Hand-over note after a visit to a robot club

The club fights in the one-pound class and wants a radio-controlled combat robot with fork prongs that get under an opponent and lift it. Their present machines can push but can't control another robot. They need one a year, built for one driver.

**What it must do**
- Ready to fight, it weighs no more than the class limit of 453.6 g.
- It lifts an opponent of 454 g, even when that hangs on the very tips, without toppling forward. The tips rise to at least 180 mm above the floor.
- The prongs slide under a robot that rides 1 mm off the floor.
- It drives at 0.7 m/s, turns on the spot, and can still push with an opponent lifted.
- Nobody may touch it during a fight. Thrown on its side or back, it gets onto its wheels again by itself.
- It survives being thrown up 100 mm and landing on whatever sticks out furthest.

**Given**
- Fights last three minutes, at about 12 W on average, and can be half an hour apart. The club charges 7.4 V two-cell lithium-polymer packs, and wants to do so without opening the robot.
- The driver keeps his four-channel 75 MHz radio.
- The arena is indoors, with a smooth, flat floor.
- Class rules: a main switch that can be worked from outside, a light that shows when power is on, and all drives stopped when the signal is lost.
- With the lifter down, it goes into a case of 250 x 160 x 190 mm inside.

**Money**
Purchases, stock included, should stay under 300 dollars. Workshop hours are the club's own and aren't counted.

# The design

**What the opponent on the tips demands**

The mass limit and the lift pull against each other. An opponent weighs 0.454 x 9.81 = 4.45 N, as much as the robot itself. The case allows 250 mm of length. I plan about 225: a chassis of 120 and prong tips 147 mm ahead of the lift axis. The axis is 58.5 mm above the floor, so the tips hang below it and their horizontal lever grows to 158 mm at about 21° of lift. That asks 4.45 x 0.158 = 0.70 N m, plus about 0.04 for the fork itself.

A 9 g micro servo gives about 0.2 N m and would need a gear stage of at least 4:1, with its own shaft and bearings. A four-bar linkage keeps the prongs level but adds pivots and links to a robot with no spare grams. I put one standard metal-geared servo directly on the axis. It stalls at 1.5 N m, so the worst lift takes half of that, which it bears for seconds. It is also a stock part, which suits the budget.

Travel is from -0.7° to 100°. At the top the tips are 213 mm up.

**Not toppling forward**

The front axle is 44 mm ahead of the chassis middle and the rear one 44 behind. An opponent on the tips pulls up to 131 mm ahead of the front tyres. The robot's equal weight would have to sit that far behind them, and the wheelbase is only 88. So it needs a support near the tips. Wheels there would stop the prongs from getting under anything. A fixed sheet tongue between the prongs does the job and is a wedge as well.

It carries less than 5 N at its tip. At the weakest section, through the two screw slots, that is 5 x 107 / 9.1 = 59 MPa, against about 190 for 5052-H32 at yield. The blade falls 1.4° from its heel, so that it bears on its tip. The slots set that tip just clear of the floor.

**Four wheels, each on its own motor**

With an opponent up, the rear wheels leave the floor, so rear drive alone would lose its push. Front drive alone gives away grip in ordinary driving. Belts add pulleys and guards. I use four N20 gearmotors, 6 V and 50:1, with the wheels directly on their shafts. A 26 mm wheel at 590 rpm gives 0.80 m/s. The two sides run at different speeds to steer.

On all fours, a motor needs on average 4.45 x 0.013 / 4 = 0.014 N m to make its tyre slip at a friction of 1; its lasting rating is 0.02. Pushing with an opponent lifted takes about 0.04 from each front motor, by estimate. That is half its stall torque, and good for seconds only.

**A chassis within the grams**

A box of 3 mm aluminium plates, thick enough to tap in the edges, would weigh about 210 g at this size before any wheel guards. Two trays milled from 6061-T6 plate, with 1.2 mm walls and 1 mm floors, come to about 143 g. They carry cradles, bosses and guards in one piece. Milling costs club hours and little money, and one robot a year pays for no tooling.

The halves are 20 mm deep each and meet 23 mm above the floor. A wheel rises only 3 mm above that seam, so the upper half has no front guards, which saves about 4 g each. Its rear guards stay, because they carry the side rods. Inner corners of 3.2 mm radius let a 6 mm cutter through.

**Fork and bracket**

If one tip catches something while the servo stalls, it sees 1.5 / 0.147 = 10 N. The prong is 30 mm wide and 1.5 thick, and the worst bending is in the leg of the back plate beside the arch: 10 x 95 / 11.25 = 84 MPa. 5052 sheet takes that, and folds without cracking. The tips are ground to 18° with a 0.3 mm land.

A U-bracket of the same sheet joins fork and servo. Its near cheek is screwed to the servo's arm. If the servo's shaft carried it alone, every blow on the far prong would bend that shaft. So the far cheek's acetal bush runs on an aluminium stub, whose head and clip take side knocks. A foot under the far cheek lands on the deck above the front wall, and takes a ram on the lowered prongs off the gears.

**Getting up again**

Two threaded rods stand out sideways at the rear, 140 mm from tip to tip, and a mast rises to 169 mm. They keep the robot from lying flat on its side or back, and a stroke of the fork should do the rest. The mast's length is touchy: I estimate that 10 mm more could prop the robot upside down.

The mast also holds the 75 MHz aerial, so metal is out. A fall of 100 mm onto its tip brings 0.44 J, and up to 4.4 x 0.034 = 0.15 more as the robot sinks while the mast gives. Polycarbonate tube, 7 mm square with a 1.2 wall, would take only about 0.4 before it yields. At 9 mm square its section modulus is about 79 mm³. It yields at 62 x 79 / 132 = 37 N on the tip, having sprung some 34 mm aside and taken about 0.63 J. An aluminium tube of that section would store about a third less. In such a fall the rear wall round the mast's socket bears up to 36 x 0.132 = 4.8 N m, nearly twice what the smaller tube could pass on. Whether it does so without a dent is still to be tested.

**Power and leads**

The pack holds 7.4 x 0.3 = 2.2 Wh, and a fight uses 12 x 0.05 = 0.6. It lies in foam below the seam, 12 mm inside each side wall. One board carries the fuse, motor bridges, a 5 V converter for servo and receiver, and the controller, whose firmware is to stop the drives when the signal fails. A hex key works the screw switch through the deck, and a red light burns beside the servo.

The charging lead comes out through the deck. No lead crosses a moving joint. The pack's plug and the switch's are of different series, so that they can't change places.

**How each piece is made**

- Milled: both halves and the two motor clamps.
- Laser cut and folded: fork, tongue, bracket and servo mount. Bends have a 1.5 to 5 mm inner radius.
- Turned: hubs, stub, bush, and the tyres, from rubber tube. A mould for four tyres would eat the budget.
- Sawn: mast and nut strips. Foam and film are laser cut.
- Etched, then fitted with its parts: the four-layer control board.
- Bought: servo and its arm, gearmotors, pack, receiver, switch, connectors and screws.

**Putting it together**

Dowels and tongue go on the lower half first. The four drives, wheels already on, are laid in their cradles and clamped in pairs. Liner, foam, board and pack follow. The upper half gets its rods, mast, radio, switch, mount and servo while it is apart. It stands on edge beside the lower half while its leads are plugged in, then swings shut on eight screws. Slack in those leads lets it swing open again for service.

The lifter slides onto the spline last. The stub goes in from outside and is tightened where the bush centres it. Then the stop foot is filed until the tips just clear the floor.

**Check against the brief**

- Mass, 453.6 g: estimated at 452, to be weighed. A margin under 2 g is the design's tightest point, and the changes named below must fit into it or be paid for in chassis metal.
- Lift of 454 g on the tips: met, 0.74 N m at the worst angle against 1.5 at stall. The servo has no brake and goes slack without signal.
- No toppling: met, through the tongue. The opponent hangs at most 10 mm ahead of its tip, and the robot's equal weight lies over 100 behind it.
- Tip height, 180 mm: met, 213.
- Under 1 mm: met; the tips' upper edges lie about 0.5 mm (fork) and 0.7 mm (tongue) up.
- 0.7 m/s: met, 0.80 unloaded. It falls to 0.7 only at 0.01 N m on each motor, or 3 N of drag in all, and rolling takes far less. Turning on the spot: met by the side drives, since a tyre slips at about 0.014 N m and a motor lasts at 0.02.
- Pushing with a load: to be tested. By estimate it works for seconds, with the front motors at twice their lasting rating.
- Self-righting: missed as yet, and still to be tested. It may come to stand on its flat tail and stay there. Before release the tail needs a skid, set high enough to tip the robot toward its wheels, within the 22 mm of length left in the case. Its height and reach have to be worked out from the centre of mass, with the fork down and up, and then tried: set wrongly, it gives the robot a new resting place on skid, side rod and wheel.
- 100 mm fall: missed by the sum, and still to be tested. Whether the mast springs back isn't shown: by book values it takes 0.63 J, and the fall brings up to 0.59. A piece of the tube has to be bent 34 mm aside first, and the section enlarged if it stays bent. The side rods and their guards have still to be worked out for such a fall. The tongue fails: it yields at 190 x 9.1 / 107 = 16 N, having given some 11 mm and taken about 0.09 J.
- Three minutes at 12 W: met, 11 minutes by capacity.
- Recharge in half an hour, closed: about 16 minutes at 0.3 A plus the taper, to be timed. A balance charger needs an adapter lead, which I make up and hand over with the robot.
- Radio: a four-channel 75 MHz receiver is fitted; its range on the short aerial is to be tested. Switch, light: met, by the key hole in the deck and a light that burns whenever the switch is closed. Stop on lost signal: open until the firmware, which isn't part of this design yet, is supplied and tested.
- Case, 250 x 160 x 190 mm: met, 228 x 141 x 169 mm.
- 300 dollars: not costed; the purchases have to be priced before release. Stock servo and gearmotors, turned tyres and parts without tooling serve it.

Nothing yields between fork and servo gears when the prongs are struck upward. The thin fork bends in a hard hit, and I still have to ask the club whether it will straighten or replace forks between fights. The 100 mm fall may land on the prongs or the tongue too, though: before release both must be made to spring back from it, and the servo needs a sprung arm that holds through a lift but gives before its gears break. For prongs and tongue, a sheet and thickness have to be found that take the fall within the grams and are still stiff enough to carry an opponent. For the arm, it is the torque at which it gives: above the 0.74 N m of the worst lift, and below what the gears bear, which isn't known yet. None of the changes still needed before release is in the model yet: it has the flat tail without a skid, the prongs and tongue as described above, and the servo's stock arm.

design.py (build123d, millimetres) builds the pieces and their assembly, and ends with product, the parts list, where each made piece names the folder of its shop programs. Its other words: bodies: what moves as one, the first standing still; joins: how the copies of a body hold; joints: a tree, each at 0 in the pose drawn; stops: copies that meet at the end of a range; rolls: how it runs on the floor; cables: drawn only; order: each copy with the way it comes from, and how far; show: about six seconds of the product at work; along: threaded on before the wire is fixed; yearly: how many are made in a year; spec: the ratings, loads, sizes and flows of such a product; drives: what moves each axis; tools: tool points with their payload. Part 1 of 2:

FILE: design.py
"""Antweight combat robot: a milled four-wheel chassis with a servo-driven fork lifter."""

from functools import cache
from math import copysign, cos, radians, sin, tan

from build123d import *


# Chassis: two trays of one plan, the upper laid upside down on the lower
GROUND_GAP = 3
HALF_H = 20
SEAM_Z = GROUND_GAP + HALF_H
DECK_Z = SEAM_Z + HALF_H
WALL = 1.2
FLOOR = 1
WAIST_Y = 35.5
AXLE_X = 44
WELL_L, WELL_W = 30, 14
WELL_Y = WAIST_Y + WELL_W / 2
GUARD_Y = WAIST_Y + WELL_W + WALL
CORNER_R = 3.2
SLOT_W = 10.2
END_X = AXLE_X + SLOT_W / 2 + WALL
WAIST_BOSS, WAIST_BOSS_R = (24, 36.5), 5
END_BOSS, BOSS_R = (52, 30.7), 4.2
BOSS_INNER_R = 3.7
FRONT_SCREWS, REAR_SCREWS = [[(i * x, j * y) for x, y in (WAIST_BOSS, END_BOSS) for j in (1, -1)] for i in (1, -1)]
FRONT_SINK_D, REAR_SINK_D = 5.3, 4.8
FRONT_THREAD, REAR_THREAD = 2.5, 2  # each the largest cap screw whose head has room in its counterbore
CHASSIS_SCREWS = {"front": (FRONT_SCREWS, FRONT_THREAD, FRONT_SINK_D), "rear": (REAR_SCREWS, REAR_THREAD, REAR_SINK_D)}
SINK_DEPTH, CHASSIS_SCREW_L = 15.5, 8
RELIEF_HOLES, RELIEF_DEPTH = (((WAIST_BOSS[0], 37.2), 6.9), ((52.5, END_BOSS[1]), 5.2)), 15  # lighten the bosses from below
BED_RELIEF, BED_RELIEF_D, BED_RELIEF_DEPTH = (AXLE_X, 29.2), 10, 3
DOWELS, DOWEL_D, DOWEL_L, DOWEL_OUT = [(i * 26.6, 38.8) for i in (1, -1)], 2.5, 6, 2.5  # in the two far waist bosses
DOWEL_PILOT_D, DOWEL_PRESS, DOWEL_PLAY, DOWEL_ROOM = 2.3, 0.02, 0.1, 0.5

# Inside the lower half
CRADLE_Y, CRADLE_H, LEAD_IN = 23, 10, 0.4
SHOULDER_W, SHOULDER_H = 2.2, 1.4  # the gearbox's face stops against it
POST_D, CLAMP_POST_D = 5, 5
CLAMP_TAP, TAP_RUNOUT = 5, 1.2
NOSE_X, NOSE_W, NOSE_FOOT, NOSE_H = 58, 6, 5, 14.5

# Deck
LEAD_SLOT, LEAD_SLOT_SIZE, LEAD_SLOT_R = (-27.5, -28.3), (15.5, 8.4), 1.6
KEY_HOLE, KEY_HOLE_D = (-33.5, -5), 7.5
AERIAL_HOLE, AERIAL_HOLE_D = (-42.5, -3.5), 3.5
MAST_HOLE, MAST_HOLE_D = (-46.5, 2.5), 4
LAMP_HOLE, LAMP_HOLE_D = (-2, 27), 3.1  # the power light
TIE_HOLES, TIE_HOLE_D, TIE_D = [(1.5, -30), (35, -32)], 2, 0.7
TIE_RETURN = (1.5, -13.5)
GUARD_TIE_X, GUARD_TIE_Z = -33.5, 27
GROMMET_AT, GROMMET_L, GROMMET_W, GROMMET_WALL = (3.3, 7), 13, 6, 0.8  # the bare slot passes the servo's plug
LEAD_POST, LEAD_POST_D = (LEAD_SLOT[0], -22), 3.5  # the two outside leads are lashed to it
MOUNT_SCREWS = [(x, y) for x in (16, 39) for y in (-5, 8)]
DECK_BOSS_D, DECK_BOSS_H = 6, 5
SWITCH_SCREWS = [(KEY_HOLE[0] + x, KEY_HOLE[1] + 7) for x in (-4, 4)]
SWITCH_PAD_W, SWITCH_PAD_H, SWITCH_TAP = 4.5, 8, 5.2
LASH_Z = DECK_Z - SWITCH_PAD_H + 1.5

# Mast and rear rods
MAST, MAST_WALL, MAST_R, MAST_Y = 9, 1.2, 1.5, 3.5
MAST_L = 144  # with the side rods it keeps the robot from lying flat on its side or back; the tail still needs a skid
MAST_FOOT_Z, MAST_SCREW_Z = SEAM_Z + 2, SEAM_Z + 6
MAST_SEAT_W, MAST_SEAT_OUT = 15, 2.5
MAST_PLAY, MAST_BAND_W, MAST_BAND_H = 0.2, 10.5, 14  # a band closes the seat to a socket
MAST_X, MAST_BAND_X = -END_X - (MAST + MAST_PLAY) / 2, -END_X - MAST - MAST_PLAY - WALL
MAST_NOTCH = (3, 1.5)  # the aerial wire passes under the mast's foot
ROD_X, ROD_Z, ROD_L, ROD_OUT = -40, 39, 25, 19.5
FENDER_D, FENDER_T = 15, 1

# Wheel drives: N20 gearmotors, 10 x 12 face, 3 mm shaft with a flat
WHEEL_D, TYRE_W, TYRE_Y, TYRE_R = 26, 9, 37, 2
AXLE_Z = WHEEL_D / 2
TREAD_GROOVES, TREAD_PITCH, TREAD_W, TREAD_DEPTH = 3, 1.8, 0.5, 0.3
HUB_D, RIM_D, RIM_T, DISH_D, DISH_DEPTH = 15, 16, 0.8, 13.4, 7.8
HUB_BOSS_D, HUB_BOSS_L = 8, 4  # pushed home against the gearbox's bush, it runs clear by the shaft's end float
BOND = 0.05  # glue line
MOTOR_Y, MOTOR_W, MOTOR_H, GEARBOX_L, MOTOR_L = 32.5, 10, 12, 9, 24
SHAFT_D, SHAFT_L, SHAFT_FLAT = 3, 10, 1
TERMINAL_Z, TERMINAL_L, MOTOR_HOLE_PITCH = 3.5, 2, 9
BED_Z, MOTOR_TOP = AXLE_Z - MOTOR_H / 2, AXLE_Z + MOTOR_H / 2
CLAMP_W, CLAMP_WAIST, CLAMP_BOSS_D, CLAMP_PAD_L, CLAMP_T = 9.8, 5, 7, 3, 3.7
HOOK_H, HOOK_PLAY, CLAMP_RELIEF = 1.2, 0.3, 0.6
CLAMP_DRAW = 0.35  # the screw bends the clamp by this until it seats on its post, which puts about 65 N on each gearbox
CLAMP_POST_H = MOTOR_TOP - HOOK_H - CLAMP_DRAW - GROUND_GAP

# Lift servo: standard size, 48 x 10 hole pattern, 25-tooth spline
LIFT_X, LIFT_Z = 17.5, 58.5
SERVO_L, SERVO_W, SERVO_H, SERVO_BACK = 40, 20, 34.5, 10
SERVO_BASE_Y = 15
SERVO_MID = SERVO_L / 2 - SERVO_BACK
SERVO_LEAD_Y = SERVO_BASE_Y - 4.5
SERVO_SEAMS, GEAR_CAP_L, GEAR_CAP_H = (3.5, 24), 31, 2.5
EAR_SPAN, EAR_AT, EAR_T, EAR_PITCH, EAR_HOLE_D = 54, 27, 2.5, (48, 10), 4
EAR_HOLES = [(SERVO_MID + i * EAR_PITCH[0] / 2, j * EAR_PITCH[1] / 2) for i in (-1, 1) for j in (1, -1)]
EYELET_BORE, EYELET_PLAY, EYELET_FLANGE = 3.1, 0.1, (7, 0.5)  # the eyelets centre the ears on their screws
STRIP = (6, 16, 4)  # one tapped strip behind each tab, where a spanner has no room for nuts
SPLINE_TEETH, SPLINE_D, SPLINE_ROOT_D, SPLINE_L, SPLINE_PLAY = 25, 5.9, 5.4, 3.5, 0.05

# Sheet pieces
SHEET, BEND_R = 1.5, 1.5
MOUNT_L = 60  # longer than the servo's ears, so that their nut strips clear the bends
MOUNT_H, MOUNT_GAP = 25, 0.5
MOUNT_BACK_H, MOUNT_STEP_Y, LUG_W, LUG_H = 21, -6, 16, 6
WALL_HOLES = [(-2, 15.5), (7, 15.5)]
MOUNT_BACK_Y = SERVO_BASE_Y + MOUNT_GAP
MOUNT_TAB_Y = SERVO_BASE_Y - EAR_AT
FOOT_L, FOOT_Y, RELIEF = 37, -9, 1.5
FOOT_WINDOW, BACK_WINDOW, WINDOW_R = ((10, 2.5), (15, 16)), ((15, 12.5), (16, 9)), 3  # middle and size
TAB_HOLE_D, STANDOFF_D, STANDOFF_L = 3.2, 4.2, 5  # drilled in one jig after folding
BRACKET_Y, CHEEK_H = 26.5, 24
HUB_HOLE_D, PATTERN_D, PATTERN_HOLE_D = 8, 16.7, 2.4
LIFT_RANGE = [-0.7, 100]
STOP_AT, STOP_L = 33, 6  # a foot under the far cheek lands over the front wall, and is filed so that the tips just clear the floor
LEAN, PLATE_AT, PATTERN_DROP = 9, 50, 7.5
FORK_T, FORK_R, FORK_BEND = 1.5, 5, 80
FORK_W, FORK_TOP_W, FORK_GAP = 109, 52, 49
FORK_TOP, FORK_SHOULDER, FORK_ARCH = 67, 40, 32.5
PRONG_L, HEEL_Z, TIP_R = 84, 3.5, 2
BEVEL, BEVEL_LAND = 18, 0.3
TONGUE_T, TONGUE_L, TONGUE_W, TONGUE_H = 1.5, 107.5, 31, 15.5
TONGUE_R, TONGUE_TIP_R = 2, 5
TONGUE_Z, TONGUE_SLOPE = GROUND_GAP, 1.4  # the blade falls from its heel, so that under load it bears on its tip alone
TONGUE_SCREW_Y, TONGUE_SCREW_Z, TONGUE_SET = 8, 13.5, 2  # slots set the tip just clear of the floor

# Horn and idler
HORN_T, HORN_R, HORN_TIP_R, HORN_HUB_D = 2, 4.7, 3.7, 7.9
HORN_SCREWS, HORN_SPARES, HORN_SPARE_D = (9.5, 19), (12.7, 15.7), 1.5
BUSH_BORE, BUSH_D, BUSH_L, BUSH_FLANGE_D, BUSH_FLANGE_T, BUSH_PRESS = 8, 11, 1.8, 13, 1, 0.08
STUB_PLAY, STUB_HEAD_D, STUB_HEAD_T, STUB_FLOAT = 0.14, 11, 1, 0.3  # the bush's bore closes to a running fit as it is pressed in
STUB_Y = MOUNT_BACK_Y + SHEET
STUB_L = BRACKET_Y + BUSH_FLANGE_T + STUB_FLOAT - STUB_Y
STUB_SHIFT, STUB_RECESS_L = 0.3, 4.5  # the stub can shift so far each way, and finds the servo's axis before it is tightened
STUB_BORE, STUB_RECESS_D = 3 + 2 * STUB_SHIFT, STANDOFF_D + 2 * STUB_SHIFT
CLIP_GROOVE_D, CLIP_GROOVE_W, CLIP_D, CLIP_T = 6, 0.75, 12, 0.7  # DIN 6799
CLIP_AT = BRACKET_Y - BUSH_L - STUB_FLOAT - CLIP_T - STUB_Y

# Electrics
BATTERY, BATTERY_R = (20, 44, 12), 3
BATTERY_X = -WAIST_BOSS[0]  # it lies flat between the rear bosses, below the seam and 12 inside each wall
COLLAR, COLLAR_R = (27, 64, 10), 4
PAD, PAD_SQUEEZE = (18, 40, 2), 0.5
BATTERY_Z = GROUND_GAP + FLOOR + PAD[2] - PAD_SQUEEZE
CUSHION, CUSHION_Y, FOAM_R = (16, 27, 10), 10.5, 2  # the pack squeezes it by 2.5
BOARD, BOARD_X, BOARD_Z, BOARD_R = (64, 42, 1), 11, 8, 2  # it lies across the chassis
BOARD_HOLES = [(i * 28.7, j * 17.7) for i in (1, -1) for j in (1, -1)]
BOARD_POSTS = [(BOARD_X - y, x) for x, y in BOARD_HOLES]
BOARD_SEAT, BOARD_TOP = BOARD_Z - GROUND_GAP, BOARD_Z + BOARD[2]
LINER, LINER_NOTCH = (60, 38, 0.125), 5
RECEIVER, RECEIVER_AT, TAPE_T = (30, 15, 8), (-3, -21.75), 1
SWITCH, SWITCH_EAR_T = (13, 9, 6.5), 1.5
AERIAL_Z, AERIAL_L, COIL_D, COIL_L = DECK_Z + 30, 90, 4.2, 18
AERIAL_X = MAST_X - MAST / 2 + MAST_WALL + BOND + COIL_D / 2
LAMP_FLANGE_T, LAMP_LEGS = 1, 4  # 3 mm LED
# JST series: pitch, what the socket is longer than its pin row, its width and height, and the height of the mated plug
XH, PH = (2.5, 4.9, 5.75, 7, 9.8), (2, 3.9, 4.5, 6, 8)
VH_PITCH, VH_H, VH_PLUG_H = 3.96, 10.9, 16.5  # JST VH
XT_PITCH, XT_BODY, XT_KEY, XT_H = 5, (10.2, 5.2), (1.7, 1.3), 10.7  # XT30 header: its plan, the cut corners at minus, its height
XT_WALL, XT_WELL, XT_PLAY, XT_PIN_D = 0.6, 6, 0.1, 2
XT_PLUG_H, XT_CUP_D, XT_CUP_L = 17, 2.6, 2  # the mated XT30 plug, over its solder cups
PLUG_GRIP = 0.06
# Sockets on the board: middle of the pin row, and the row's angle
MOTOR_SOCKETS = [(3, 16.5, 0), (3, -16.5, 180), (-6.5, 16.5, 0), (-6.5, -16.5, 180)]
SERVO_SOCKET, HARNESS_SOCKET, RECEIVER_SOCKET = (18.5, 16.5, 0), (-18.2, -16.5, 180), (16.5, -16.5, 180)
BATTERY_SOCKET, SWITCH_SOCKET = (-19.5, 15, 0), (-17.5, 3.5, 90)
BALANCE_SOCKET, LAMP_SOCKET = (-5.3, 2, 0), (-27.5, 9.6, 0)
# Outside plugs: the charge plug's key keeps it out of the service plug's shroud
PLUG = (8, 2.6, 14.5)
PLUG_KEY = (1.4, 1.2, 7)
SHROUD, SHROUD_AT, SHROUD_PLAY = (9.4, 3.8, 17.5), 4.5, 0.2

# Clearance holes and thread pitches
CLEAR = {2: 2.4, 2.5: 2.9, 3: 3.4}
PITCH = {2: 0.4, 2.5: 0.45, 3: 0.5}
EDGE = 0.3

BOTTOM = (Align.CENTER, Align.CENTER, Align.MIN)
TOP = (Align.CENTER, Align.CENTER, Align.MAX)
NEAR, FAR = (90, 0, 0), (-90, 0, 0)  # turn a piece's z toward -y or +y
CORNERS = [(1, 1), (1, -1), (-1, 1), (-1, -1)]  # front left, front right, rear left, rear right


# ---------------------------------------------------------------- chassis

def mirrored(point, signs=CORNERS):
    return [(i * point[0], j * point[1]) for i, j in signs]


def blended(sketch, radius):
    """The outline with its hollow corners rounded (its outer corners, for a negative radius)."""
    with BuildSketch() as plan:
        add(sketch)
        offset(amount=radius)
        offset(amount=-radius)
    return plan.sketch


def tray_plan(guards):
    """Outline of a half: waist, screw bosses, and a guard at each of the given corners."""
    with BuildSketch() as plan:
        Rectangle(2 * END_X, 2 * WAIST_Y)
        with Locations(*mirrored(WAIST_BOSS)):
            Circle(WAIST_BOSS_R)
        with Locations(*mirrored(END_BOSS)):
            Circle(BOSS_R)
        with Locations(*mirrored((AXLE_X, WELL_Y), guards)):
            RectangleRounded(WELL_L + 2 * WALL, WELL_W + 2 * WALL, CORNER_R + WALL)
    return plan.sketch


@cache
def lower_plan():
    with BuildSketch() as plan:
        add(tray_plan(CORNERS))
        with Locations((END_X + 2, TONGUE_SCREW_Y), (END_X + 2, -TONGUE_SCREW_Y)):
            RectangleRounded(2 * (NOSE_X - END_X - 2), NOSE_W, 0.5)
    return blended(plan.sketch, CORNER_R)


def mast_socket():
    with BuildSketch() as plan:
        with Locations((MAST_X, MAST_Y)):
            RectangleRounded(MAST + MAST_PLAY, MAST + MAST_PLAY, MAST_R + MAST_PLAY / 2)
    return plan.sketch


def mast_seat():
    """The seat on the rear wall, and the band that tapers from it round the socket."""
    side = [(WALL - END_X, MAST_SEAT_W / 2), (-END_X - MAST_SEAT_OUT, MAST_SEAT_W / 2), (MAST_BAND_X, MAST_BAND_W / 2)]
    with BuildSketch() as plan:
        with Locations((0, MAST_Y)):
            Polygon(*side, *[(x, -y) for x, y in reversed(side)], align=None)
        fillet(plan.vertices().group_by(Axis.X)[0], MAST_R + WALL)
        fillet(plan.vertices().group_by(Axis.X)[-2], 1)
    return plan.sketch


@cache
def upper_plan():
    """The front guards are cut away down to the bosses."""
    with BuildSketch() as plan:
        add(tray_plan(CORNERS[2:]))
        stump = AXLE_X - WELL_L / 2 - WAIST_BOSS[0]
        with Locations(*mirrored((WAIST_BOSS[0] + stump / 2, WAIST_BOSS[1]), CORNERS[:2])):
            Rectangle(stump, 2 * WAIST_BOSS_R)
        cheek = WAIST_Y - END_BOSS[1]
        with Locations(*mirrored((END_BOSS[0], END_BOSS[1] + cheek / 2), CORNERS[:2])):
            Rectangle(2 * BOSS_R, cheek)
        add(mast_seat())
    return blended(plan.sketch, CORNER_R)


def wells(corners):
    with BuildSketch() as plan:
        with Locations(*mirrored((AXLE_X, WELL_Y), corners)):
            RectangleRounded(WELL_L, WELL_W, CORNER_R)
    return plan.sketch


def motor_slots(inner_y):
    """The four slots from the room through the well walls."""
    with BuildSketch() as plan:
        with Locations(*mirrored((AXLE_X, (inner_y + WELL_Y) / 2))):
            Rectangle(SLOT_W, WELL_Y - inner_y)
    return plan.sketch


ROOM_LEVELS = (CLAMP_POST_H, CRADLE_H, BOARD_SEAT, FLOOR)


@cache
def lower_room(level):
    """The room of the lower half just above that level: it steps in round the clamps' posts, the gearboxes' cradles and the board's lugs."""
    with BuildSketch() as plan:
        Rectangle(2 * (END_X - WALL), 2 * (WAIST_Y - WALL))
        with Locations(*mirrored(WAIST_BOSS)):
            Circle(BOSS_INNER_R, mode=Mode.SUBTRACT)
        if level < CLAMP_POST_H:
            with Locations((END_X, 0), (-END_X, 0)):
                SlotCenterToCenter(2 * (END_X - AXLE_X), CLAMP_POST_D, mode=Mode.SUBTRACT)
        if level < CRADLE_H:
            with Locations(*mirrored((AXLE_X, WAIST_Y))):
                Rectangle(SLOT_W + 2 * WALL, 2 * (WAIST_Y - CRADLE_Y), mode=Mode.SUBTRACT)
        if level < BOARD_SEAT:
            with Locations(*[(x, copysign(WAIST_Y, y)) for x, y in BOARD_POSTS]):
                SlotCenterToCenter(2 * (WAIST_Y - BOARD_POSTS[0][1]), POST_D, rotation=90, mode=Mode.SUBTRACT)
    return blended(plan.sketch, -CORNER_R)


def cradle_lead_ins():
    """The edges that each gearbox passes on its way down: the wall's, the rib's and the shoulder's."""
    wall, rib, shoulder = AXLE_X + SLOT_W / 2, AXLE_X - SLOT_W / 2, BED_Z - GROUND_GAP + SHOULDER_H
    edges = [((wall, CRADLE_Y, HALF_H), (wall, WAIST_Y + LEAD_IN, HALF_H)), ((rib, CRADLE_Y, CRADLE_H), (rib, MOTOR_Y - LEAD_IN, CRADLE_H)),
             ((AXLE_X - SHOULDER_W / 2, MOTOR_Y, shoulder), (AXLE_X + SHOULDER_W / 2, MOTOR_Y, shoulder))]
    return [[Vector(i * x, j * y, z) for x, y, z in edge] for i, j in CORNERS for edge in edges]


@cache
def upper_room():
    """The room of the upper half, with its four windows into the wells."""
    with BuildSketch() as plan:
        Rectangle(2 * (END_X - WALL), 2 * (WAIST_Y - WALL))
        add(motor_slots(CRADLE_Y))
        with Locations(*mirrored(WAIST_BOSS), *mirrored(END_BOSS)):
            Circle(BOSS_INNER_R, mode=Mode.SUBTRACT)
    return blended(plan.sketch, -CORNER_R)


def switch_pad():
    (x0, y), (x1, _) = SWITCH_SCREWS
    with BuildSketch() as plan:
        with Locations(((x0 + x1) / 2, y)):
            SlotCenterToCenter(x1 - x0, SWITCH_PAD_W)
    return plan.sketch


@cache
def make_lower_half():
    """Origin: the middle of the underside."""
    with BuildPart() as half:
        extrude(lower_plan(), HALF_H)
        extrude(wells(CORNERS), HALF_H, mode=Mode.SUBTRACT)
        for level in ROOM_LEVELS:
            extrude(Pos(Z=level) * lower_room(level), HALF_H, mode=Mode.SUBTRACT)
        extrude(Pos(Z=BED_Z - GROUND_GAP) * motor_slots(CRADLE_Y - 2 * CORNER_R), HALF_H, mode=Mode.SUBTRACT)
        with Locations(*[(x, y, BED_Z - GROUND_GAP) for x, y in mirrored((AXLE_X, (MOTOR_Y + WAIST_Y) / 2))]):
            Box(SHOULDER_W, WAIST_Y - MOTOR_Y, SHOULDER_H, align=BOTTOM)
        for start, end in cradle_lead_ins():
            with BuildSketch(Plane(origin=start, x_dir=(0, 0, 1), z_dir=end - start)):
                RegularPolygon(LEAD_IN, 4)
            extrude(amount=(end - start).length, mode=Mode.SUBTRACT)
        with Locations((END_X, 0, NOSE_H), (END_X, 0, NOSE_FOOT - HALF_H)):
            Box(NOSE_X - END_X, 2 * (TONGUE_SCREW_Y + NOSE_W + CORNER_R), HALF_H, align=(Align.MIN, Align.CENTER, Align.MIN), mode=Mode.SUBTRACT)
        with Locations(*BOARD_POSTS):
            Hole(2.5 / 2)
        with Locations((AXLE_X, 0, CLAMP_POST_H), (-AXLE_X, 0, CLAMP_POST_H)):
            Cylinder(2.5 / 2, CLAMP_TAP, align=TOP, mode=Mode.SUBTRACT)
            Cylinder((2.5 - PITCH[2.5]) / 2, CLAMP_TAP + TAP_RUNOUT, align=TOP, mode=Mode.SUBTRACT)
        for screws, thread, _ in CHASSIS_SCREWS.values():
            with Locations(*screws):
                Hole(thread / 2)
        for boss, d in RELIEF_HOLES:
            with Locations(*mirrored(boss)):
                Cylinder(d / 2, RELIEF_DEPTH, align=BOTTOM, mode=Mode.SUBTRACT)
        with Locations(*mirrored(BED_RELIEF)):
            Cylinder(BED_RELIEF_D / 2, BED_RELIEF_DEPTH, align=BOTTOM, mode=Mode.SUBTRACT)
        with Locations(*[(x, y, HALF_H) for x, y in DOWELS]):
            Cylinder((DOWEL_D - DOWEL_PRESS) / 2, DOWEL_L - DOWEL_OUT, align=TOP, mode=Mode.SUBTRACT)
            Cylinder(DOWEL_PILOT_D / 2, DOWEL_L - DOWEL_OUT + DOWEL_ROOM, align=TOP, mode=Mode.SUBTRACT)
        with BuildSketch(Plane.YZ.offset(NOSE_X)):
            with Locations(*[(j * TONGUE_SCREW_Y, TONGUE_SCREW_Z - GROUND_GAP) for j in (1, -1)]):
                Circle(3 / 2)
        extrude(amount=END_X - WALL - NOSE_X - 1, mode=Mode.SUBTRACT)
    return half.part


@cache
def make_upper_half():
    """Origin: the middle of the seam."""
    ceiling = HALF_H - FLOOR
    with BuildPart() as half:
        extrude(upper_plan(), HALF_H)
        extrude(wells(CORNERS[2:]), HALF_H, mode=Mode.SUBTRACT)
        extrude(upper_room(), ceiling, mode=Mode.SUBTRACT)
        with Locations(*[(x, y, HALF_H) for x, y in MOUNT_SCREWS]):
            Cylinder(DECK_BOSS_D / 2, DECK_BOSS_H, align=TOP)
            Hole(3 / 2)
        extrude(Pos(Z=HALF_H - SWITCH_PAD_H) * switch_pad(), SWITCH_PAD_H)
        with Locations((*LEAD_POST, HALF_H)):
            Cylinder(LEAD_POST_D / 2, SWITCH_PAD_H, align=TOP)
        with Locations(*[(x, y, HALF_H - SWITCH_PAD_H) for x, y in SWITCH_SCREWS]):
            Cylinder(2 / 2, SWITCH_TAP, align=BOTTOM, mode=Mode.SUBTRACT)
            Cylinder((2 - PITCH[2]) / 2, SWITCH_TAP + 1, align=BOTTOM, mode=Mode.SUBTRACT)
        with Locations(*DOWELS):
            Cylinder((DOWEL_D + DOWEL_PLAY) / 2, DOWEL_OUT + DOWEL_ROOM, align=BOTTOM, mode=Mode.SUBTRACT)
            Cylinder(DOWEL_PILOT_D / 2, DOWEL_OUT + 2 * DOWEL_ROOM, align=BOTTOM, mode=Mode.SUBTRACT)
        for screws, thread, sink_d in CHASSIS_SCREWS.values():
            with Locations(*[(x, y, HALF_H) for x, y in screws]):
                CounterBoreHole(CLEAR[thread] / 2, sink_d / 2, SINK_DEPTH)
        with BuildSketch(Plane.XY.offset(HALF_H)):
            with Locations(LEAD_SLOT):
                RectangleRounded(*LEAD_SLOT_SIZE, LEAD_SLOT_R)
            for at, d in ((KEY_HOLE, KEY_HOLE_D), (AERIAL_HOLE, AERIAL_HOLE_D), (MAST_HOLE, MAST_HOLE_D), (LAMP_HOLE, LAMP_HOLE_D)):
                with Locations(at):
                    Circle(d / 2)
            with Locations(GROMMET_AT):
                SlotOverall(GROMMET_L, GROMMET_W, rotation=90)
            with Locations(*TIE_HOLES, TIE_RETURN):
                Circle(TIE_HOLE_D / 2)
        extrude(amount=-FLOOR, mode=Mode.SUBTRACT)
        extrude(mast_socket(), HALF_H, mode=Mode.SUBTRACT)
        with Locations((-END_X - MAST_SEAT_OUT, MAST_Y, MAST_BAND_H)):
            Box(MAST, MAST_SEAT_W + 2, HALF_H, align=(Align.MAX, Align.CENTER, Align.MIN), mode=Mode.SUBTRACT)
        with Locations((-END_X, MAST_Y)):
            Box(4 * WALL, *MAST_NOTCH, align=BOTTOM, mode=Mode.SUBTRACT)
        with BuildSketch(Plane.YZ.offset(MAST_X)):
            with Locations((MAST_Y, MAST_SCREW_Z - SEAM_Z)):
                Circle(CLEAR[2] / 2)
        extrude(amount=MAST, both=True, mode=Mode.SUBTRACT)
        with Locations(*[Location((ROD_X, j * GUARD_Y, ROD_Z - SEAM_Z), NEAR) for j in (1, -1)]):
            Cylinder(CLEAR[3] / 2, 4 * WALL, mode=Mode.SUBTRACT)
        with Locations(Location((GUARD_TIE_X, -GUARD_Y, GUARD_TIE_Z - SEAM_Z), NEAR)):
            Cylinder(TIE_HOLE_D / 2, 4 * WALL, mode=Mode.SUBTRACT)
    return half.part


@cache
def make_mast():
    """Square tube along z. Its one hole, for the cross bolt, lies at the foot, where the socket has taken the bending out."""
    with BuildPart() as mast:
        with BuildSketch():
            RectangleRounded(MAST, MAST, MAST_R)
            RectangleRounded(MAST - 2 * MAST_WALL, MAST - 2 * MAST_WALL, MAST_R - MAST_WALL, mode=Mode.SUBTRACT)
        extrude(amount=MAST_L)
        with BuildSketch(Plane.YZ):
            with Locations((0, MAST_SCREW_Z - MAST_FOOT_Z)):
                Circle(CLEAR[2] / 2)
        extrude(amount=MAST, both=True, mode=Mode.SUBTRACT)
    return mast.part


# ---------------------------------------------------------------- wheel drives

@cache
def make_gearmotor():
    """Gearbox and can behind the face at z = 0."""
    with BuildPart() as motor:
        Box(MOTOR_W, MOTOR_H, GEARBOX_L, align=TOP)
        with Locations(*[(i * MOTOR_W / 2, 0, z) for i in (1, -1) for z in (-2.4, -6.4)]):
            Box(2, MOTOR_H - 4, 2.8, mode=Mode.SUBTRACT)
        with BuildSketch(Plane.XY.offset(-GEARBOX_L)):
            Circle(MOTOR_H / 2)
            Rectangle(MOTOR_W - 0.1, MOTOR_H, mode=Mode.INTERSECT)
        extrude(amount=GEARBOX_L - MOTOR_L)
        with Locations((0, 0, -MOTOR_L)):
            Cylinder(2, 1, align=TOP)
            with Locations((0, TERMINAL_Z), (0, -TERMINAL_Z)):
                Box(1.5, 0.4, TERMINAL_L, align=TOP)
        with GridLocations(0, MOTOR_HOLE_PITCH, 1, 2):
            Cylinder(1.6 / 2, 2, align=TOP, mode=Mode.SUBTRACT)
        Cylinder(2, 0.4, align=BOTTOM)
        Cylinder(SHAFT_D / 2 + 0.02, 2 * GEARBOX_L - 6, mode=Mode.SUBTRACT)
    return motor.part


@cache
def make_gearmotor_shaft():
    with BuildPart() as shaft:
        with BuildSketch(Plane.XY.offset(3 - GEARBOX_L)):
            Circle(SHAFT_D / 2 - 0.01)
        extrude(amount=SHAFT_L + GEARBOX_L - 3)
        chamfer(shaft.edges().sort_by(Axis.Z)[-1], EDGE)
        with Locations((SHAFT_FLAT + 1, 0, 1.2)):
            Box(2, SHAFT_D, SHAFT_L, align=BOTTOM, mode=Mode.SUBTRACT)
    return shaft.part


@cache
def make_wheel_hub():
    """z = 0 is the tyre's inner side; the boss with the set screw points to the motor."""
    face = TYRE_W + RIM_T
    with BuildPart() as hub:
        with BuildSketch(Plane.XZ) as section:
            Polygon((SHAFT_D / 2, -HUB_BOSS_L), (HUB_BOSS_D / 2, -HUB_BOSS_L), (HUB_BOSS_D / 2, 0), (HUB_D / 2, 0), (HUB_D / 2, TYRE_W),
                    (RIM_D / 2, TYRE_W), (RIM_D / 2, face), (DISH_D / 2, face), (DISH_D / 2, face - DISH_DEPTH), (SHAFT_D / 2, face - DISH_DEPTH), align=None)
            lead_ins = section.vertices().group_by(Axis.Y)[0] + section.vertices().group_by(Axis.Y)[1].sort_by(Axis.X)[-1:]
            chamfer(lead_ins, EDGE)
        revolve(axis=Axis.Z)
        with BuildSketch(Plane.YZ):
            with Locations((0, -HUB_BOSS_L / 2)):
                Circle(2 / 2)
        extrude(amount=HUB_BOSS_D, mode=Mode.SUBTRACT)
    return hub.part


@cache
def make_tyre():
    with BuildPart() as tyre:
        Cylinder(WHEEL_D / 2, TYRE_W, align=BOTTOM)
        fillet(tyre.edges().filter_by(GeomType.CIRCLE), TYRE_R)
        Hole(HUB_D / 2 + BOND)
        with BuildSketch(Plane.XZ):
            with Locations((WHEEL_D / 2, TYRE_W / 2)):
                with GridLocations(0, TREAD_PITCH, 1, TREAD_GROOVES):
                    Rectangle(2 * TREAD_DEPTH, TREAD_W)
        revolve(axis=Axis.Z, mode=Mode.SUBTRACT)
    return tyre.part


@cache
def clamp_plan():
    with BuildSketch() as plan:
        Rectangle(CLAMP_WAIST, 2 * MOTOR_Y)
        Circle(CLAMP_BOSS_D / 2)
        with GridLocations(0, 2 * MOTOR_Y - CLAMP_PAD_L, 1, 2):
            RectangleRounded(CLAMP_W, CLAMP_PAD_L, 1)
    return blended(plan.sketch, CORNER_R)


# Fitted, the clamp is bowed down onto its post; it stands here straight, as milled
@cache
def make_motor_clamp():
    """A bridge over the two motors of an axle; z = 0 bears on the gearboxes' outer ends and clears the cans. Its chamfered middle keeps them out against their shoulders."""
    hook = MOTOR_Y - MOTOR_L - HOOK_PLAY
    with BuildPart() as clamp:
        extrude(Pos(Z=-HOOK_H) * clamp_plan(), HOOK_H + CLAMP_T)
        with Locations(*[(0, j * (hook + MOTOR_L)) for j in (1, -1)]):
            Box(CLAMP_W, 2 * MOTOR_L, HOOK_H, align=TOP, mode=Mode.SUBTRACT)
        with Locations(*[(0, j * (hook + MOTOR_Y - CLAMP_PAD_L) / 2) for j in (1, -1)]):
            Box(CLAMP_W, MOTOR_Y - CLAMP_PAD_L - hook, CLAMP_RELIEF, align=BOTTOM, mode=Mode.SUBTRACT)
        ends = clamp.edges().group_by(Axis.Z)[0].filter_by(Axis.X).sort_by(Axis.Y)
        chamfer([ends[0], ends[-1]], LEAD_IN)
        Hole(CLEAR[2.5] / 2)
    return clamp.part


# ---------------------------------------------------------------- lifter

def spline_points(extra=0):
    """Tips and roots of the servo's 25-tooth spline."""
    step = 180 / SPLINE_TEETH
    radii = [((SPLINE_D, SPLINE_ROOT_D)[k % 2] + extra) / 2 for k in range(2 * SPLINE_TEETH)]
    return [(r * cos(radians(k * step)), r * sin(radians(k * step))) for k, r in enumerate(radii)]


def folded(points, thickness, radius):
    """Section of a bent strip: points run along the outside of its bends, which all turn left."""
    with BuildSketch() as section:
        with BuildLine():
            FilletPolyline(*points, radius=radius + thickness)
            offset(amount=thickness, side=Side.LEFT)
        make_face()
    return section.sketch


@cache
def make_servo():
    """Case of the servo; z runs along the output from the base."""
    cap = SERVO_H + GEAR_CAP_H
    with BuildPart() as servo:
        with BuildSketch():
            with Locations((SERVO_MID, 0)):
                RectangleRounded(SERVO_L, SERVO_W, 1.5)
        extrude(amount=SERVO_H)
        chamfer(servo.edges().filter_by(Plane.XY), 0.6)
        for z in SERVO_SEAMS:
            with BuildSketch(Plane.XY.offset(z)):
                with Locations((SERVO_MID, 0)):
                    Rectangle(SERVO_L + 2, SERVO_W + 2)
                    RectangleRounded(SERVO_L - 0.6, SERVO_W - 0.6, 1.2, mode=Mode.SUBTRACT)
            extrude(amount=0.4, mode=Mode.SUBTRACT)
        with BuildSketch(Plane.XY.offset(EAR_AT)):
            with Locations((SERVO_MID, 0)):
                RectangleRounded(EAR_SPAN, SERVO_W - 1.5, 1.5)
            with Locations(*EAR_HOLES):
                Circle(EAR_HOLE_D / 2, mode=Mode.SUBTRACT)
            with Locations((SERVO_MID, 0)):
                with GridLocations(EAR_SPAN, EAR_PITCH[1], 2, 2):
                    Rectangle(EAR_SPAN - EAR_PITCH[0], 2.2, mode=Mode.SUBTRACT)
        extrude(amount=EAR_T)
        with BuildSketch(Plane.XZ):
            with Locations((SERVO_MID, EAR_AT + EAR_T)):
                Trapezoid(EAR_SPAN - 2, 2.5, 23, align=(Align.CENTER, Align.MIN))
        extrude(amount=0.7, both=True)
        with BuildSketch(Plane.XY.offset(SERVO_H)):
            Circle(SERVO_W / 2 - 0.8)
            Rectangle(GEAR_CAP_L - SERVO_BACK, SERVO_W - 1.6, align=(Align.MIN, Align.CENTER))
        extrude(amount=GEAR_CAP_H)
        with Locations((0, 0, cap)):
            Cylinder(6, 0.5, align=BOTTOM)
            Cylinder(SPLINE_D / 2 + 0.05, 16, mode=Mode.SUBTRACT)
        with Locations((SERVO_MID, 0)):
            with GridLocations(SERVO_L - 6, SERVO_W - 6, 2, 2):
                Cylinder(1.9, 1, align=BOTTOM, mode=Mode.SUBTRACT)
    return servo.part


@cache
def make_servo_output():
    """z = 0 is the end of the spline."""
    with BuildPart() as output:
        with BuildSketch():
            Polygon(*spline_points(), align=None)
        extrude(amount=-SPLINE_L - 0.5)
        with BuildSketch(Plane.XZ):
            with Locations((SPLINE_D / 2, 0)):
                RegularPolygon(EDGE, 4)
        revolve(axis=Axis.Z, mode=Mode.SUBTRACT)
        with Locations((0, 0, -SPLINE_L - 0.5)):
            Cylinder(SPLINE_D / 2, 8.5, align=TOP)
        Cylinder(3 / 2, 6, align=TOP, mode=Mode.SUBTRACT)
    return output.part


@cache
def make_servo_mount():
    """Back wall, two end walls with tabs for the servo's ears, and a foot. Origin: on the deck under the lift axis."""
    back, slit = MOUNT_BACK_Y + SHEET, SERVO_L / 2 + MOUNT_GAP
    with BuildPart() as mount:
        walls = [(slit, MOUNT_TAB_Y), (MOUNT_L / 2, MOUNT_TAB_Y), (MOUNT_L / 2, back), (-MOUNT_L / 2, back), (-MOUNT_L / 2, MOUNT_TAB_Y), (-slit, MOUNT_TAB_Y)]
        extrude(Pos(SERVO_MID, 0) * folded(walls, SHEET, BEND_R), MOUNT_H, dir=(0, 0, 1))
        with Locations((SERVO_MID, MOUNT_STEP_Y, MOUNT_BACK_H)):
            Box(MOUNT_L, MOUNT_L, MOUNT_H, align=(Align.CENTER, Align.MIN, Align.MIN), mode=Mode.SUBTRACT)
        with BuildSketch(Plane.XZ.offset(-back)):
            with Locations((0, MOUNT_BACK_H)):
                RectangleRounded(LUG_W, 2 * LUG_H, BEND_R)
        extrude(amount=SHEET)
        with BuildSketch(Plane.YZ):
            with Locations(*WALL_HOLES):
                Circle(PATTERN_HOLE_D / 2)
        extrude(amount=MOUNT_L, both=True, mode=Mode.SUBTRACT)
        with Locations((SERVO_MID, back)):
            Box(FOOT_L + 2 * RELIEF, 4 * SHEET, BEND_R + SHEET + RELIEF, align=BOTTOM, mode=Mode.SUBTRACT)
        foot = folded([(FOOT_Y, 0), (back, 0), (back, MOUNT_H / 2)], SHEET, BEND_R)
        extrude(Plane.YZ.offset(SERVO_MID) * foot, FOOT_L / 2, both=True)
        for plane, (middle, size) in ((Plane.XY, FOOT_WINDOW), (Plane.XZ.offset(-back), BACK_WINDOW)):
            with BuildSketch(plane):
                with Locations(middle):
                    RectangleRounded(*size, WINDOW_R)
            extrude(amount=SHEET, mode=Mode.SUBTRACT)
        with Locations(*[(x - LIFT_X, y) for x, y in MOUNT_SCREWS]):
            Hole(CLEAR[3] / 2)
        with Locations(Location((0, MOUNT_TAB_Y, LIFT_Z - DECK_Z), NEAR)):
            with Locations(*EAR_HOLES):
                Cylinder(TAB_HOLE_D / 2, 2 * SHEET, mode=Mode.SUBTRACT)
        with Locations(Location((0, back, LIFT_Z - DECK_Z), NEAR)):
            Cylinder(STANDOFF_D / 2, 2 * SHEET, mode=Mode.SUBTRACT)
    return mount.part


@cache
def make_nut_strip():
    """z = 0 bears on the back of the mount's tab."""
    with BuildPart() as strip:
        Box(*STRIP, align=TOP)
        with GridLocations(0, EAR_PITCH[1], 1, 2):
            Hole(3 / 2)
    return strip.part


def web_plane(distance):
    """The leaning plane at that distance from the lift axis, with its origin amid the fork's bolts."""
    leaning = Plane(origin=(0, 0, 0), x_dir=(0, 1, 0), z_dir=(cos(radians(LEAN)), 0, sin(radians(LEAN))))
    return Plane(origin=leaning.from_local_coords((0, -PATTERN_DROP, distance)), x_dir=leaning.x_dir, z_dir=leaning.z_dir)


PATTERN = [(0, PATTERN_D / 2), (-PATTERN_D / 2, 0), (0, -PATTERN_D / 2), (PATTERN_D / 2, 0)]
WEB_AT = PLATE_AT - FORK_T


def stop_foot():
    """The foot under the far cheek, from the side; it lies flat on the deck at the low end of the lift."""
    drop = LIFT_Z - DECK_Z
    with BuildSketch() as foot:
        with Locations(Location((0, 0), -LIFT_RANGE[0]) * Pos(STOP_AT, -drop)):
            Trapezoid(STOP_L + drop, drop / 2, 45, rotation=180, align=(Align.CENTER, Align.MAX))
    return foot.sketch


@cache
def make_swing_bracket():
    """A long U whose web leans with the fork plate. Origin: on the lift axis."""
    with BuildPart() as bracket:
        section = folded([(-CHEEK_H, -BRACKET_Y), (WEB_AT, -BRACKET_Y), (WEB_AT, BRACKET_Y), (-CHEEK_H, BRACKET_Y)], SHEET, BEND_R)
        extrude(Rot(0, -LEAN, 0) * section, CHEEK_H, both=True)
        with BuildSketch(Plane.XZ):
            Circle(CHEEK_H / 2)
            Rectangle(2 * WEB_AT, CHEEK_H, align=(Align.MIN, Align.CENTER))
            Circle(HUB_HOLE_D / 2, mode=Mode.SUBTRACT)
        extrude(amount=BRACKET_Y + 1, both=True, mode=Mode.INTERSECT)
        extrude(Plane.XZ.offset(-BRACKET_Y) * stop_foot(), SHEET, dir=(0, -1, 0))
        with BuildSketch(Plane.XZ):
            with Locations(*[(x, 0) for x in HORN_SCREWS]):
                Circle(CLEAR[2] / 2)
        extrude(amount=BRACKET_Y, mode=Mode.SUBTRACT)
        with BuildSketch(Plane.XZ):
            Circle(BUSH_D / 2)
            with Locations(*PATTERN):
                Circle(PATTERN_HOLE_D / 2)
        extrude(amount=-BRACKET_Y, mode=Mode.SUBTRACT)
        with BuildSketch(web_plane(WEB_AT)):
            Circle(HUB_HOLE_D / 2)
            with Locations(*PATTERN):
                Circle(CLEAR[3] / 2)
        extrude(amount=-SHEET, mode=Mode.SUBTRACT)
    return bracket.part


@cache
def make_horn():
    """Stock arm for the 25-tooth spline. It lies on z = 0, outside the cheek; the hub reaches through the cheek to the spline."""
    reach = HORN_SCREWS[-1]
    with BuildPart() as horn:
        with BuildSketch():
            Circle(HORN_R)
            with Locations((reach, 0)):
                Circle(HORN_TIP_R)
            dip = (HORN_R - HORN_TIP_R) / reach
            rise = (1 - dip ** 2) ** 0.5
            Polygon((HORN_R * dip, -HORN_R * rise), (reach + HORN_TIP_R * dip, -HORN_TIP_R * rise),
                    (reach + HORN_TIP_R * dip, HORN_TIP_R * rise), (HORN_R * dip, HORN_R * rise), align=None)
        extrude(amount=HORN_T)
        Cylinder(HORN_HUB_D / 2, SPLINE_L, align=TOP)
        chamfer(horn.edges().sort_by(Axis.Z)[0], EDGE)
        with BuildSketch():
            Polygon(*spline_points(SPLINE_PLAY), align=None)
        extrude(amount=-SPLINE_L, mode=Mode.SUBTRACT)
        with Locations((0, 0, -SPLINE_L)):
            Cone(SPLINE_D / 2 + EDGE, SPLINE_D / 2 - EDGE, 2 * EDGE, align=BOTTOM, mode=Mode.SUBTRACT)
        Hole(CLEAR[3] / 2)
        with Locations(*[(x, 0) for x in HORN_SCREWS]):
            Hole(CLEAR[2] / 2)
        with Locations(*[(x, 0) for x in HORN_SPARES]):
            Hole(HORN_SPARE_D / 2)
    return horn.part


@cache
def make_idler_bush():
    """z = 0 is the flange's seat."""
    with BuildPart() as bush:
        Cylinder(BUSH_FLANGE_D / 2, BUSH_FLANGE_T, align=TOP)
        Cylinder((BUSH_D + BUSH_PRESS) / 2, BUSH_L, align=BOTTOM)
        Hole(BUSH_BORE / 2)
        chamfer(bush.edges().group_by(Axis.Z)[-1], EDGE)
    return bush.part


@cache
def make_idler_stub():
    """A sleeve over the standoff, which seats on the mount's back wall at z = 0. Its head and its clip take the cheek's thrust."""
    with BuildPart() as stub:
        Cylinder((BUSH_BORE - STUB_PLAY) / 2, STUB_L, align=BOTTOM)
        chamfer(stub.edges().sort_by(Axis.Z)[0], EDGE)
        with Locations((0, 0, STUB_L)):
            Cylinder(STUB_HEAD_D / 2, STUB_HEAD_T, align=BOTTOM)
        with Locations((0, 0, CLIP_AT)):
            Cylinder(BUSH_BORE / 2, CLIP_GROOVE_W, align=BOTTOM, mode=Mode.SUBTRACT)
            Cylinder(CLIP_GROOVE_D / 2, CLIP_GROOVE_W, align=BOTTOM)
        Hole(STUB_BORE / 2)
        Cylinder(STUB_RECESS_D / 2, STUB_RECESS_L, align=BOTTOM, mode=Mode.SUBTRACT)
    return stub.part


def bevel(tip_x, thickness):
    """What is ground off the top of a tip, seen from the side."""
    run = thickness / tan(radians(BEVEL))
    with BuildSketch(Plane.XZ) as wedge:
        Polygon((tip_x, BEVEL_LAND), (tip_x, BEVEL_LAND + thickness), (tip_x - run, BEVEL_LAND + thickness), align=None)
    return wedge.sketch


# The fork's heel, where its prongs leave the bend, and the height of its bolts above the bend
PRONG_SLOPE = 90 - FORK_BEND - LEAN
BEND_Z = HEEL_Z + FORK_T + FORK_R
BEND_X = LIFT_X + (PLATE_AT + FORK_R + (LIFT_Z - BEND_Z) * sin(radians(LEAN))) / cos(radians(LEAN))
FORK_BOLTS_AT = (BEND_X - LIFT_X) * sin(radians(LEAN)) + (LIFT_Z - BEND_Z) * cos(radians(LEAN)) - PATTERN_DROP
FORK_PLATE = Plane(origin=(-FORK_R * sin(radians(FORK_BEND)), 0, FORK_T + FORK_R * (1 - cos(radians(FORK_BEND)))),
                   x_dir=(0, 1, 0), z_dir=(sin(radians(FORK_BEND)), 0, cos(radians(FORK_BEND))))


@cache
def fork_plate():
    """Outline of the back plate, upward from the end of the bend."""
    with BuildSketch() as plate:
        side = [(FORK_GAP / 2, FORK_ARCH), (FORK_GAP / 2, 0), (FORK_W / 2, 0), (FORK_W / 2, FORK_SHOULDER), (FORK_TOP_W / 2, FORK_TOP)]
        Polygon(*side, *[(-u, v) for u, v in reversed(side)], align=None)
        fillet([v for v in plate.vertices() if v.Y > 1], TIP_R)
    return plate.sketch


@cache
def make_fork():
    """The prongs lie on z = 0 and leave the bend at x = 0."""
    prong_w = (FORK_W - FORK_GAP) / 2
    prongs = [(0, j * (FORK_GAP + prong_w) / 2) for j in (1, -1)]
    with BuildPart() as fork:
        with BuildSketch() as tines:
            with Locations(*prongs):
                Rectangle(PRONG_L, prong_w, align=(Align.MIN, Align.CENTER))
            fillet(tines.vertices().group_by(Axis.X)[-1], TIP_R)
        extrude(amount=FORK_T)
        revolve(fork.faces().group_by(Axis.X)[0], Axis((0, 0, FORK_T + FORK_R), (0, 1, 0)), FORK_BEND)
        extrude(FORK_PLATE * fork_plate(), FORK_T, dir=-FORK_PLATE.z_dir)
        with BuildSketch(FORK_PLATE):
            with Locations(*[(u, FORK_BOLTS_AT + v) for u, v in PATTERN]):
                Circle(CLEAR[3] / 2)
        extrude(amount=-FORK_T, mode=Mode.SUBTRACT)
        extrude(bevel(PRONG_L, FORK_T), FORK_W, both=True, mode=Mode.SUBTRACT)
    return fork.part


TONGUE_ROOT = Plane.YZ.rotated((0, -TONGUE_SLOPE, 0))


@cache
def make_tongue():
    """The blade lies on z = 0; the upturned root, which bears on the chassis, rises from x = 0."""
    with BuildPart() as tongue:
        top = TONGUE_ROOT.from_local_coords((0, TONGUE_H))
        section = folded([(top.X, top.Z), (0, 0), (TONGUE_L, 0)], TONGUE_T, TONGUE_R)
        extrude(Plane.XZ * section, TONGUE_W / 2, both=True)
        fillet(tongue.edges().filter_by(Axis.Z).group_by(Axis.X)[-1], TONGUE_TIP_R)
        fillet(tongue.edges().filter_by(Axis((0, 0, 0), TONGUE_ROOT.z_dir)).group_by(Axis.Z)[-1], TIP_R)
        with BuildSketch(TONGUE_ROOT):
            with Locations(*[(j * TONGUE_SCREW_Y, TONGUE_SCREW_Z - TONGUE_Z) for j in (1, -1)]):
                SlotCenterToCenter(TONGUE_SET, CLEAR[3], rotation=90)
        extrude(amount=TONGUE_T, mode=Mode.SUBTRACT)
        extrude(bevel(TONGUE_L, TONGUE_T), TONGUE_W, both=True, mode=Mode.SUBTRACT)
    return tongue.part


# ---------------------------------------------------------------- electrics

def slab(size, radius):
    with BuildPart() as piece:
        with BuildSketch():
            RectangleRounded(size[0], size[1], radius)
        extrude(amount=size[2])
    return piece.part


@cache
def make_control_board():
    with BuildPart() as board:
        add(slab(BOARD, BOARD_R))
        with Locations(*BOARD_HOLES):
            Hole(2.7 / 2)
    return board.part


@cache
def make_liner():
    """Film under the board, notched round its lugs."""
    with BuildPart() as liner:
        with BuildSketch() as film:
            Rectangle(LINER[0], LINER[1])
            with GridLocations(LINER[0], LINER[1], 2, 2):
                RectangleRounded(2 * LINER_NOTCH, 2 * LINER_NOTCH, 2, mode=Mode.SUBTRACT)
        extrude(amount=LINER[2])
    return liner.part


def make_battery():
    return slab(BATTERY, BATTERY_R)


def make_battery_pad():
    return slab(PAD, FOAM_R)


def make_battery_collar():
    """Holds the pack clear of all metal, and fills the crush space between its ends and the side walls."""
    with BuildPart() as collar:
        with BuildSketch():
            RectangleRounded(COLLAR[0], COLLAR[1], COLLAR_R)
            RectangleRounded(BATTERY[0], BATTERY[1], BATTERY_R, mode=Mode.SUBTRACT)
        extrude(amount=COLLAR[2])
    return collar.part


def make_aerial():
    """Whip with its loading coil, inside the mast."""
    with BuildPart() as aerial:
        Cylinder(COIL_D / 2, COIL_L, align=BOTTOM)
        Cylinder(0.4, AERIAL_L, align=BOTTOM)
    return aerial.part


def make_battery_cushion():
    """Stands on edge under the deck, and presses the pack into its collar."""
    return slab(CUSHION, FOAM_R)


def make_receiver():
    return slab(RECEIVER, 1.5)


def make_receiver_tape():
    return slab((RECEIVER[0] - 2, RECEIVER[1] - 2, TAPE_T), 1)


@cache
def make_power_switch():
    """Screw switch: z = 0 is the face of its ear, and its screw stands on the axis."""
    with BuildPart() as switch:
        Box(*SWITCH, align=TOP)
        ears = [(x - KEY_HOLE[0], y - KEY_HOLE[1]) for x, y in SWITCH_SCREWS]
        with Locations((0, ears[0][1] / 2 + 1)):
            Box(SWITCH[0], ears[0][1] + 2.5, SWITCH_EAR_T, align=TOP)
        with Locations(*ears):
            Hole(CLEAR[2] / 2)
        add(cap_screw(3, 1))
        with Locations(*[(SWITCH[0] / 2, j * VH_PITCH / 2, -SWITCH_EAR_T) for j in (1, -1)]):
            Box(4, 2.4, 0.6)
    return switch.part


@cache
def make_grommet():
    """z = 0 is the deck's underside."""
    with BuildPart() as grommet:
        for z, height, lip in ((-1, 1, 1), (0, FLOOR, 0), (FLOOR, 1, 1)):
            with BuildSketch(Plane.XY.offset(z)):
                SlotOverall(GROMMET_L + 2 * lip, GROMMET_W + 2 * lip, rotation=90)
                SlotOverall(GROMMET_L - 2 * GROMMET_WALL, GROMMET_W - 2 * GROMMET_WALL, rotation=90, mode=Mode.SUBTRACT)
            extrude(amount=height)
    return grommet.part

def make_power_light():
    """z = 0 is the back of its flange."""
    with BuildPart() as lamp:
        Cylinder(3 / 2, 5.2, align=BOTTOM)
        fillet(lamp.edges().sort_by(Axis.Z)[-1], 1.4)
        Cylinder(3.8 / 2, LAMP_FLANGE_T, align=BOTTOM)
        with GridLocations(2.54, 0, 2, 1):
            Box(0.5, 0.5, LAMP_LEGS, align=TOP)
    return lamp.part


def jst_socket(series, pins):
    """Top-entry header; the two slots in its front wall key the plug."""
    pitch, ends, width, height, _ = series
    length = (pins - 1) * pitch
    with BuildPart() as socket:
        with Locations((0, -0.5)):
            Box(length + ends, width, height, align=BOTTOM)
            with Locations((0, 0, 2)):
                Box(length + ends - 1.6, width - 1.55, height, align=BOTTOM, mode=Mode.SUBTRACT)
        with Locations(*[(i * length / 2, width / 2 - 0.9, 3) for i in (1, -1)]):
            Box(1.3, 2, height, align=BOTTOM, mode=Mode.SUBTRACT)
    return socket.part


def jst_plug(series, pins):
    pitch, ends, width, _, height = series
    length = (pins - 1) * pitch
    with BuildPart() as plug:
        with Locations((0, -0.5, 2)):
            Box(length + ends - 1.6, width - 1.55 + PLUG_GRIP, height - 2, align=BOTTOM)
        with Locations((0, -0.5, height)):
            Box(length + ends - 0.1, width - 1.55, 0.9, align=TOP)
        with Locations(*[(i * length / 2, width / 2 - 1.1, 3.5) for i in (1, -1)]):
            Box(1, 1, height - 3.5, align=BOTTOM)
    return plug.part


def make_motor_socket():
    return jst_socket(XH, 2)


def make_motor_plug():
    return jst_plug(XH, 2)


def make_balance_socket():
    return jst_socket(XH, 3)


def make_balance_plug():
    return jst_plug(XH, 3)


def make_signal_socket():
    """The servo's. Its fourth way is blank, so that the pack's balance plug doesn't fit."""
    return jst_socket(XH, 4)


def make_signal_plug():
    return jst_plug(XH, 4)


def make_receiver_socket():
    return jst_socket(XH, 5)


def make_receiver_plug():
    return jst_plug(XH, 5)


def make_harness_socket():
    return jst_socket(PH, 6)


def make_harness_plug():
    return jst_plug(PH, 6)


def make_lamp_socket():
    return jst_socket(PH, 2)


def make_lamp_plug():
    return jst_plug(PH, 2)


def xt30_plan(inset=0):
    """Outline of an XT30 housing, or so far inside it; the cut corners at its minus end key it."""
    (x, y), (run, rise) = (size / 2 for size in XT_BODY), XT_KEY
    side = [(x, y), (run - x, y), (-x, y - rise)]
    with BuildSketch() as plan:
        Polygon(*side, *[(u, -v) for u, v in reversed(side)], align=None)
        if inset:
            offset(amount=-inset)
    return plan.sketch


def make_battery_socket():
    """XT30 header: two round pins in a keyed shroud. It is the only one of its series, so the pack's plug and the switch's can't change places."""
    with BuildPart() as socket:
        extrude(xt30_plan(), XT_H)
        extrude(Pos(Z=XT_H) * xt30_plan(XT_WALL), -XT_WELL, mode=Mode.SUBTRACT)
        with GridLocations(XT_PITCH, 0, 2, 1):
            Cylinder(XT_PIN_D / 2, XT_H - 1, align=BOTTOM)
    return socket.part


def make_battery_plug():
    """The pack's live contacts are sunk in its nose."""
    back = XT_PLUG_H - XT_CUP_L
    with BuildPart() as plug:
        extrude(Pos(Z=XT_H) * xt30_plan(), back - XT_H)
        extrude(Pos(Z=XT_H) * xt30_plan(XT_WALL + XT_PLAY), XT_PLAY - XT_WELL)
        with GridLocations(XT_PITCH, 0, 2, 1):
            Cylinder((XT_PIN_D - PLUG_GRIP) / 2, XT_H, align=BOTTOM, mode=Mode.SUBTRACT)
            with Locations((0, 0, back)):
                Cylinder(XT_CUP_D / 2, XT_CUP_L, align=BOTTOM)
    return plug.part


def make_power_socket():
    """JST VH header for the power switch: two square posts, and a wall that keys and latches the plug."""
    with BuildPart() as socket:
        with Locations((0, -0.5)):
            Box(VH_PITCH + 3.9, 8.5, 3.2, align=BOTTOM)
        with Locations((0, 3.1)):
            Box(VH_PITCH + 1.5, 1.3, 9.4, align=BOTTOM)
        with GridLocations(VH_PITCH, 0, 2, 1):
            Box(1.1, 1.1, VH_H, align=BOTTOM)
    return socket.part


def make_power_plug():
    with BuildPart() as plug:
        with Locations((0, -1, 3.2)):
            Box(VH_PITCH + 3.9, 6.8, VH_PLUG_H - 3.2, align=BOTTOM)
        with Locations((0, 3.2, 9.6)):
            Box(VH_PITCH, 2, 5, align=BOTTOM)
        with GridLocations(VH_PITCH, 0, 2, 1):
            Box(1.1, 1.1 - PLUG_GRIP, VH_H + 1, align=BOTTOM, mode=Mode.SUBTRACT)
    return plug.part


def lead_plug():
    """Three-pin housing at 2.54; its lead enters at z = 0."""
    with BuildPart() as plug:
        Box(*PLUG, align=BOTTOM)
        chamfer(plug.edges().filter_by(Axis.Z).group_by(Axis.Y)[0], 0.6)
        with Locations((0, 0, PLUG[2])):
            with GridLocations(2.54, 0, 3, 1):
                Box(1.2, 1.2, 5, align=TOP, mode=Mode.SUBTRACT)
        with Locations((0, PLUG[1] / 2, PLUG[2] / 2)):
            with GridLocations(2.54, 0, 3, 1):
                Box(1.5, 1, 3, mode=Mode.SUBTRACT)
    return plug.part


def make_charge_plug():
    """Its contacts are sunk, and a key stands out along one edge."""
    with BuildPart() as plug:
        add(lead_plug())
        with Locations(((PLUG[0] + PLUG_KEY[0]) / 2, 0, PLUG[2])):
            Box(*PLUG_KEY, align=TOP)
    return plug.part


def make_service_plug():
    """Its pins stand in a plain shroud, with no way for a key."""
    with BuildPart() as plug:
        with Locations((0, 0, SHROUD_AT)):
            Box(*SHROUD, align=BOTTOM)
        with Locations((0, 0, PLUG[2])):
            Box(PLUG[0] + SHROUD_PLAY, PLUG[1] + SHROUD_PLAY, SHROUD[2], align=BOTTOM, mode=Mode.SUBTRACT)
            with GridLocations(2.54, 0, 3, 1):
                Box(0.64, 0.64, 6, align=BOTTOM)
        add(lead_plug())
    return plug.part


# ---------------------------------------------------------------- standard parts

@cache
def screw(d, length, head_d, head_h, crown, key):
    with BuildPart() as piece:
        Cylinder(head_d / 2, head_h, align=BOTTOM)
        fillet(piece.edges().sort_by(Axis.Z)[-1], crown)
        Cylinder(d / 2, length, align=TOP)
        with BuildSketch(Plane.XY.offset(head_h)):
            RegularPolygon(key / 2, 6, major_radius=False)
        extrude(amount=-head_h * 0.55, mode=Mode.SUBTRACT)
    return piece.part


def cap_screw(d, length):
    """ISO 4762"""
    return screw(d, length, {2: 3.8, 2.5: 4.5, 3: 5.5}[d], d, 0.2, d - 0.5)


def button_screw(length):
    """ISO 7380, M3"""
    return screw(3, length, 5.7, 1.65, 1.4, 2)


def pan_screw(d, length):
    """ISO 7045"""
    return screw(d, length, *{2.5: (5, 2.1), 3: (5.6, 2.4)}[d], 1.2, 2)


@cache
def nut(d, flats, height):
    with BuildPart() as piece:
        with BuildSketch():
            RegularPolygon(flats / 2, 6, major_radius=False)
            Circle(d / 2, mode=Mode.SUBTRACT)
        extrude(amount=height)
    return piece.part


@cache
def ring(bore, outside, height):
    with BuildPart() as piece:
        Cylinder(outside / 2, height, align=BOTTOM)
        Hole(bore / 2)
    return piece.part


def make_dowel():
    with BuildPart() as dowel:
        Cylinder(DOWEL_D / 2, DOWEL_L, align=BOTTOM)
        chamfer(dowel.edges().filter_by(GeomType.CIRCLE), 0.2)
    return dowel.part


def make_ear_eyelet():
    """z = 0 is the flange's seat."""
    with BuildPart() as eyelet:
        Cylinder(EYELET_FLANGE[0] / 2, EYELET_FLANGE[1], align=BOTTOM)
        Cylinder((EAR_HOLE_D - EYELET_PLAY) / 2, EAR_T - EYELET_PLAY, align=TOP)
        Hole(EYELET_BORE / 2)
    return eyelet.part
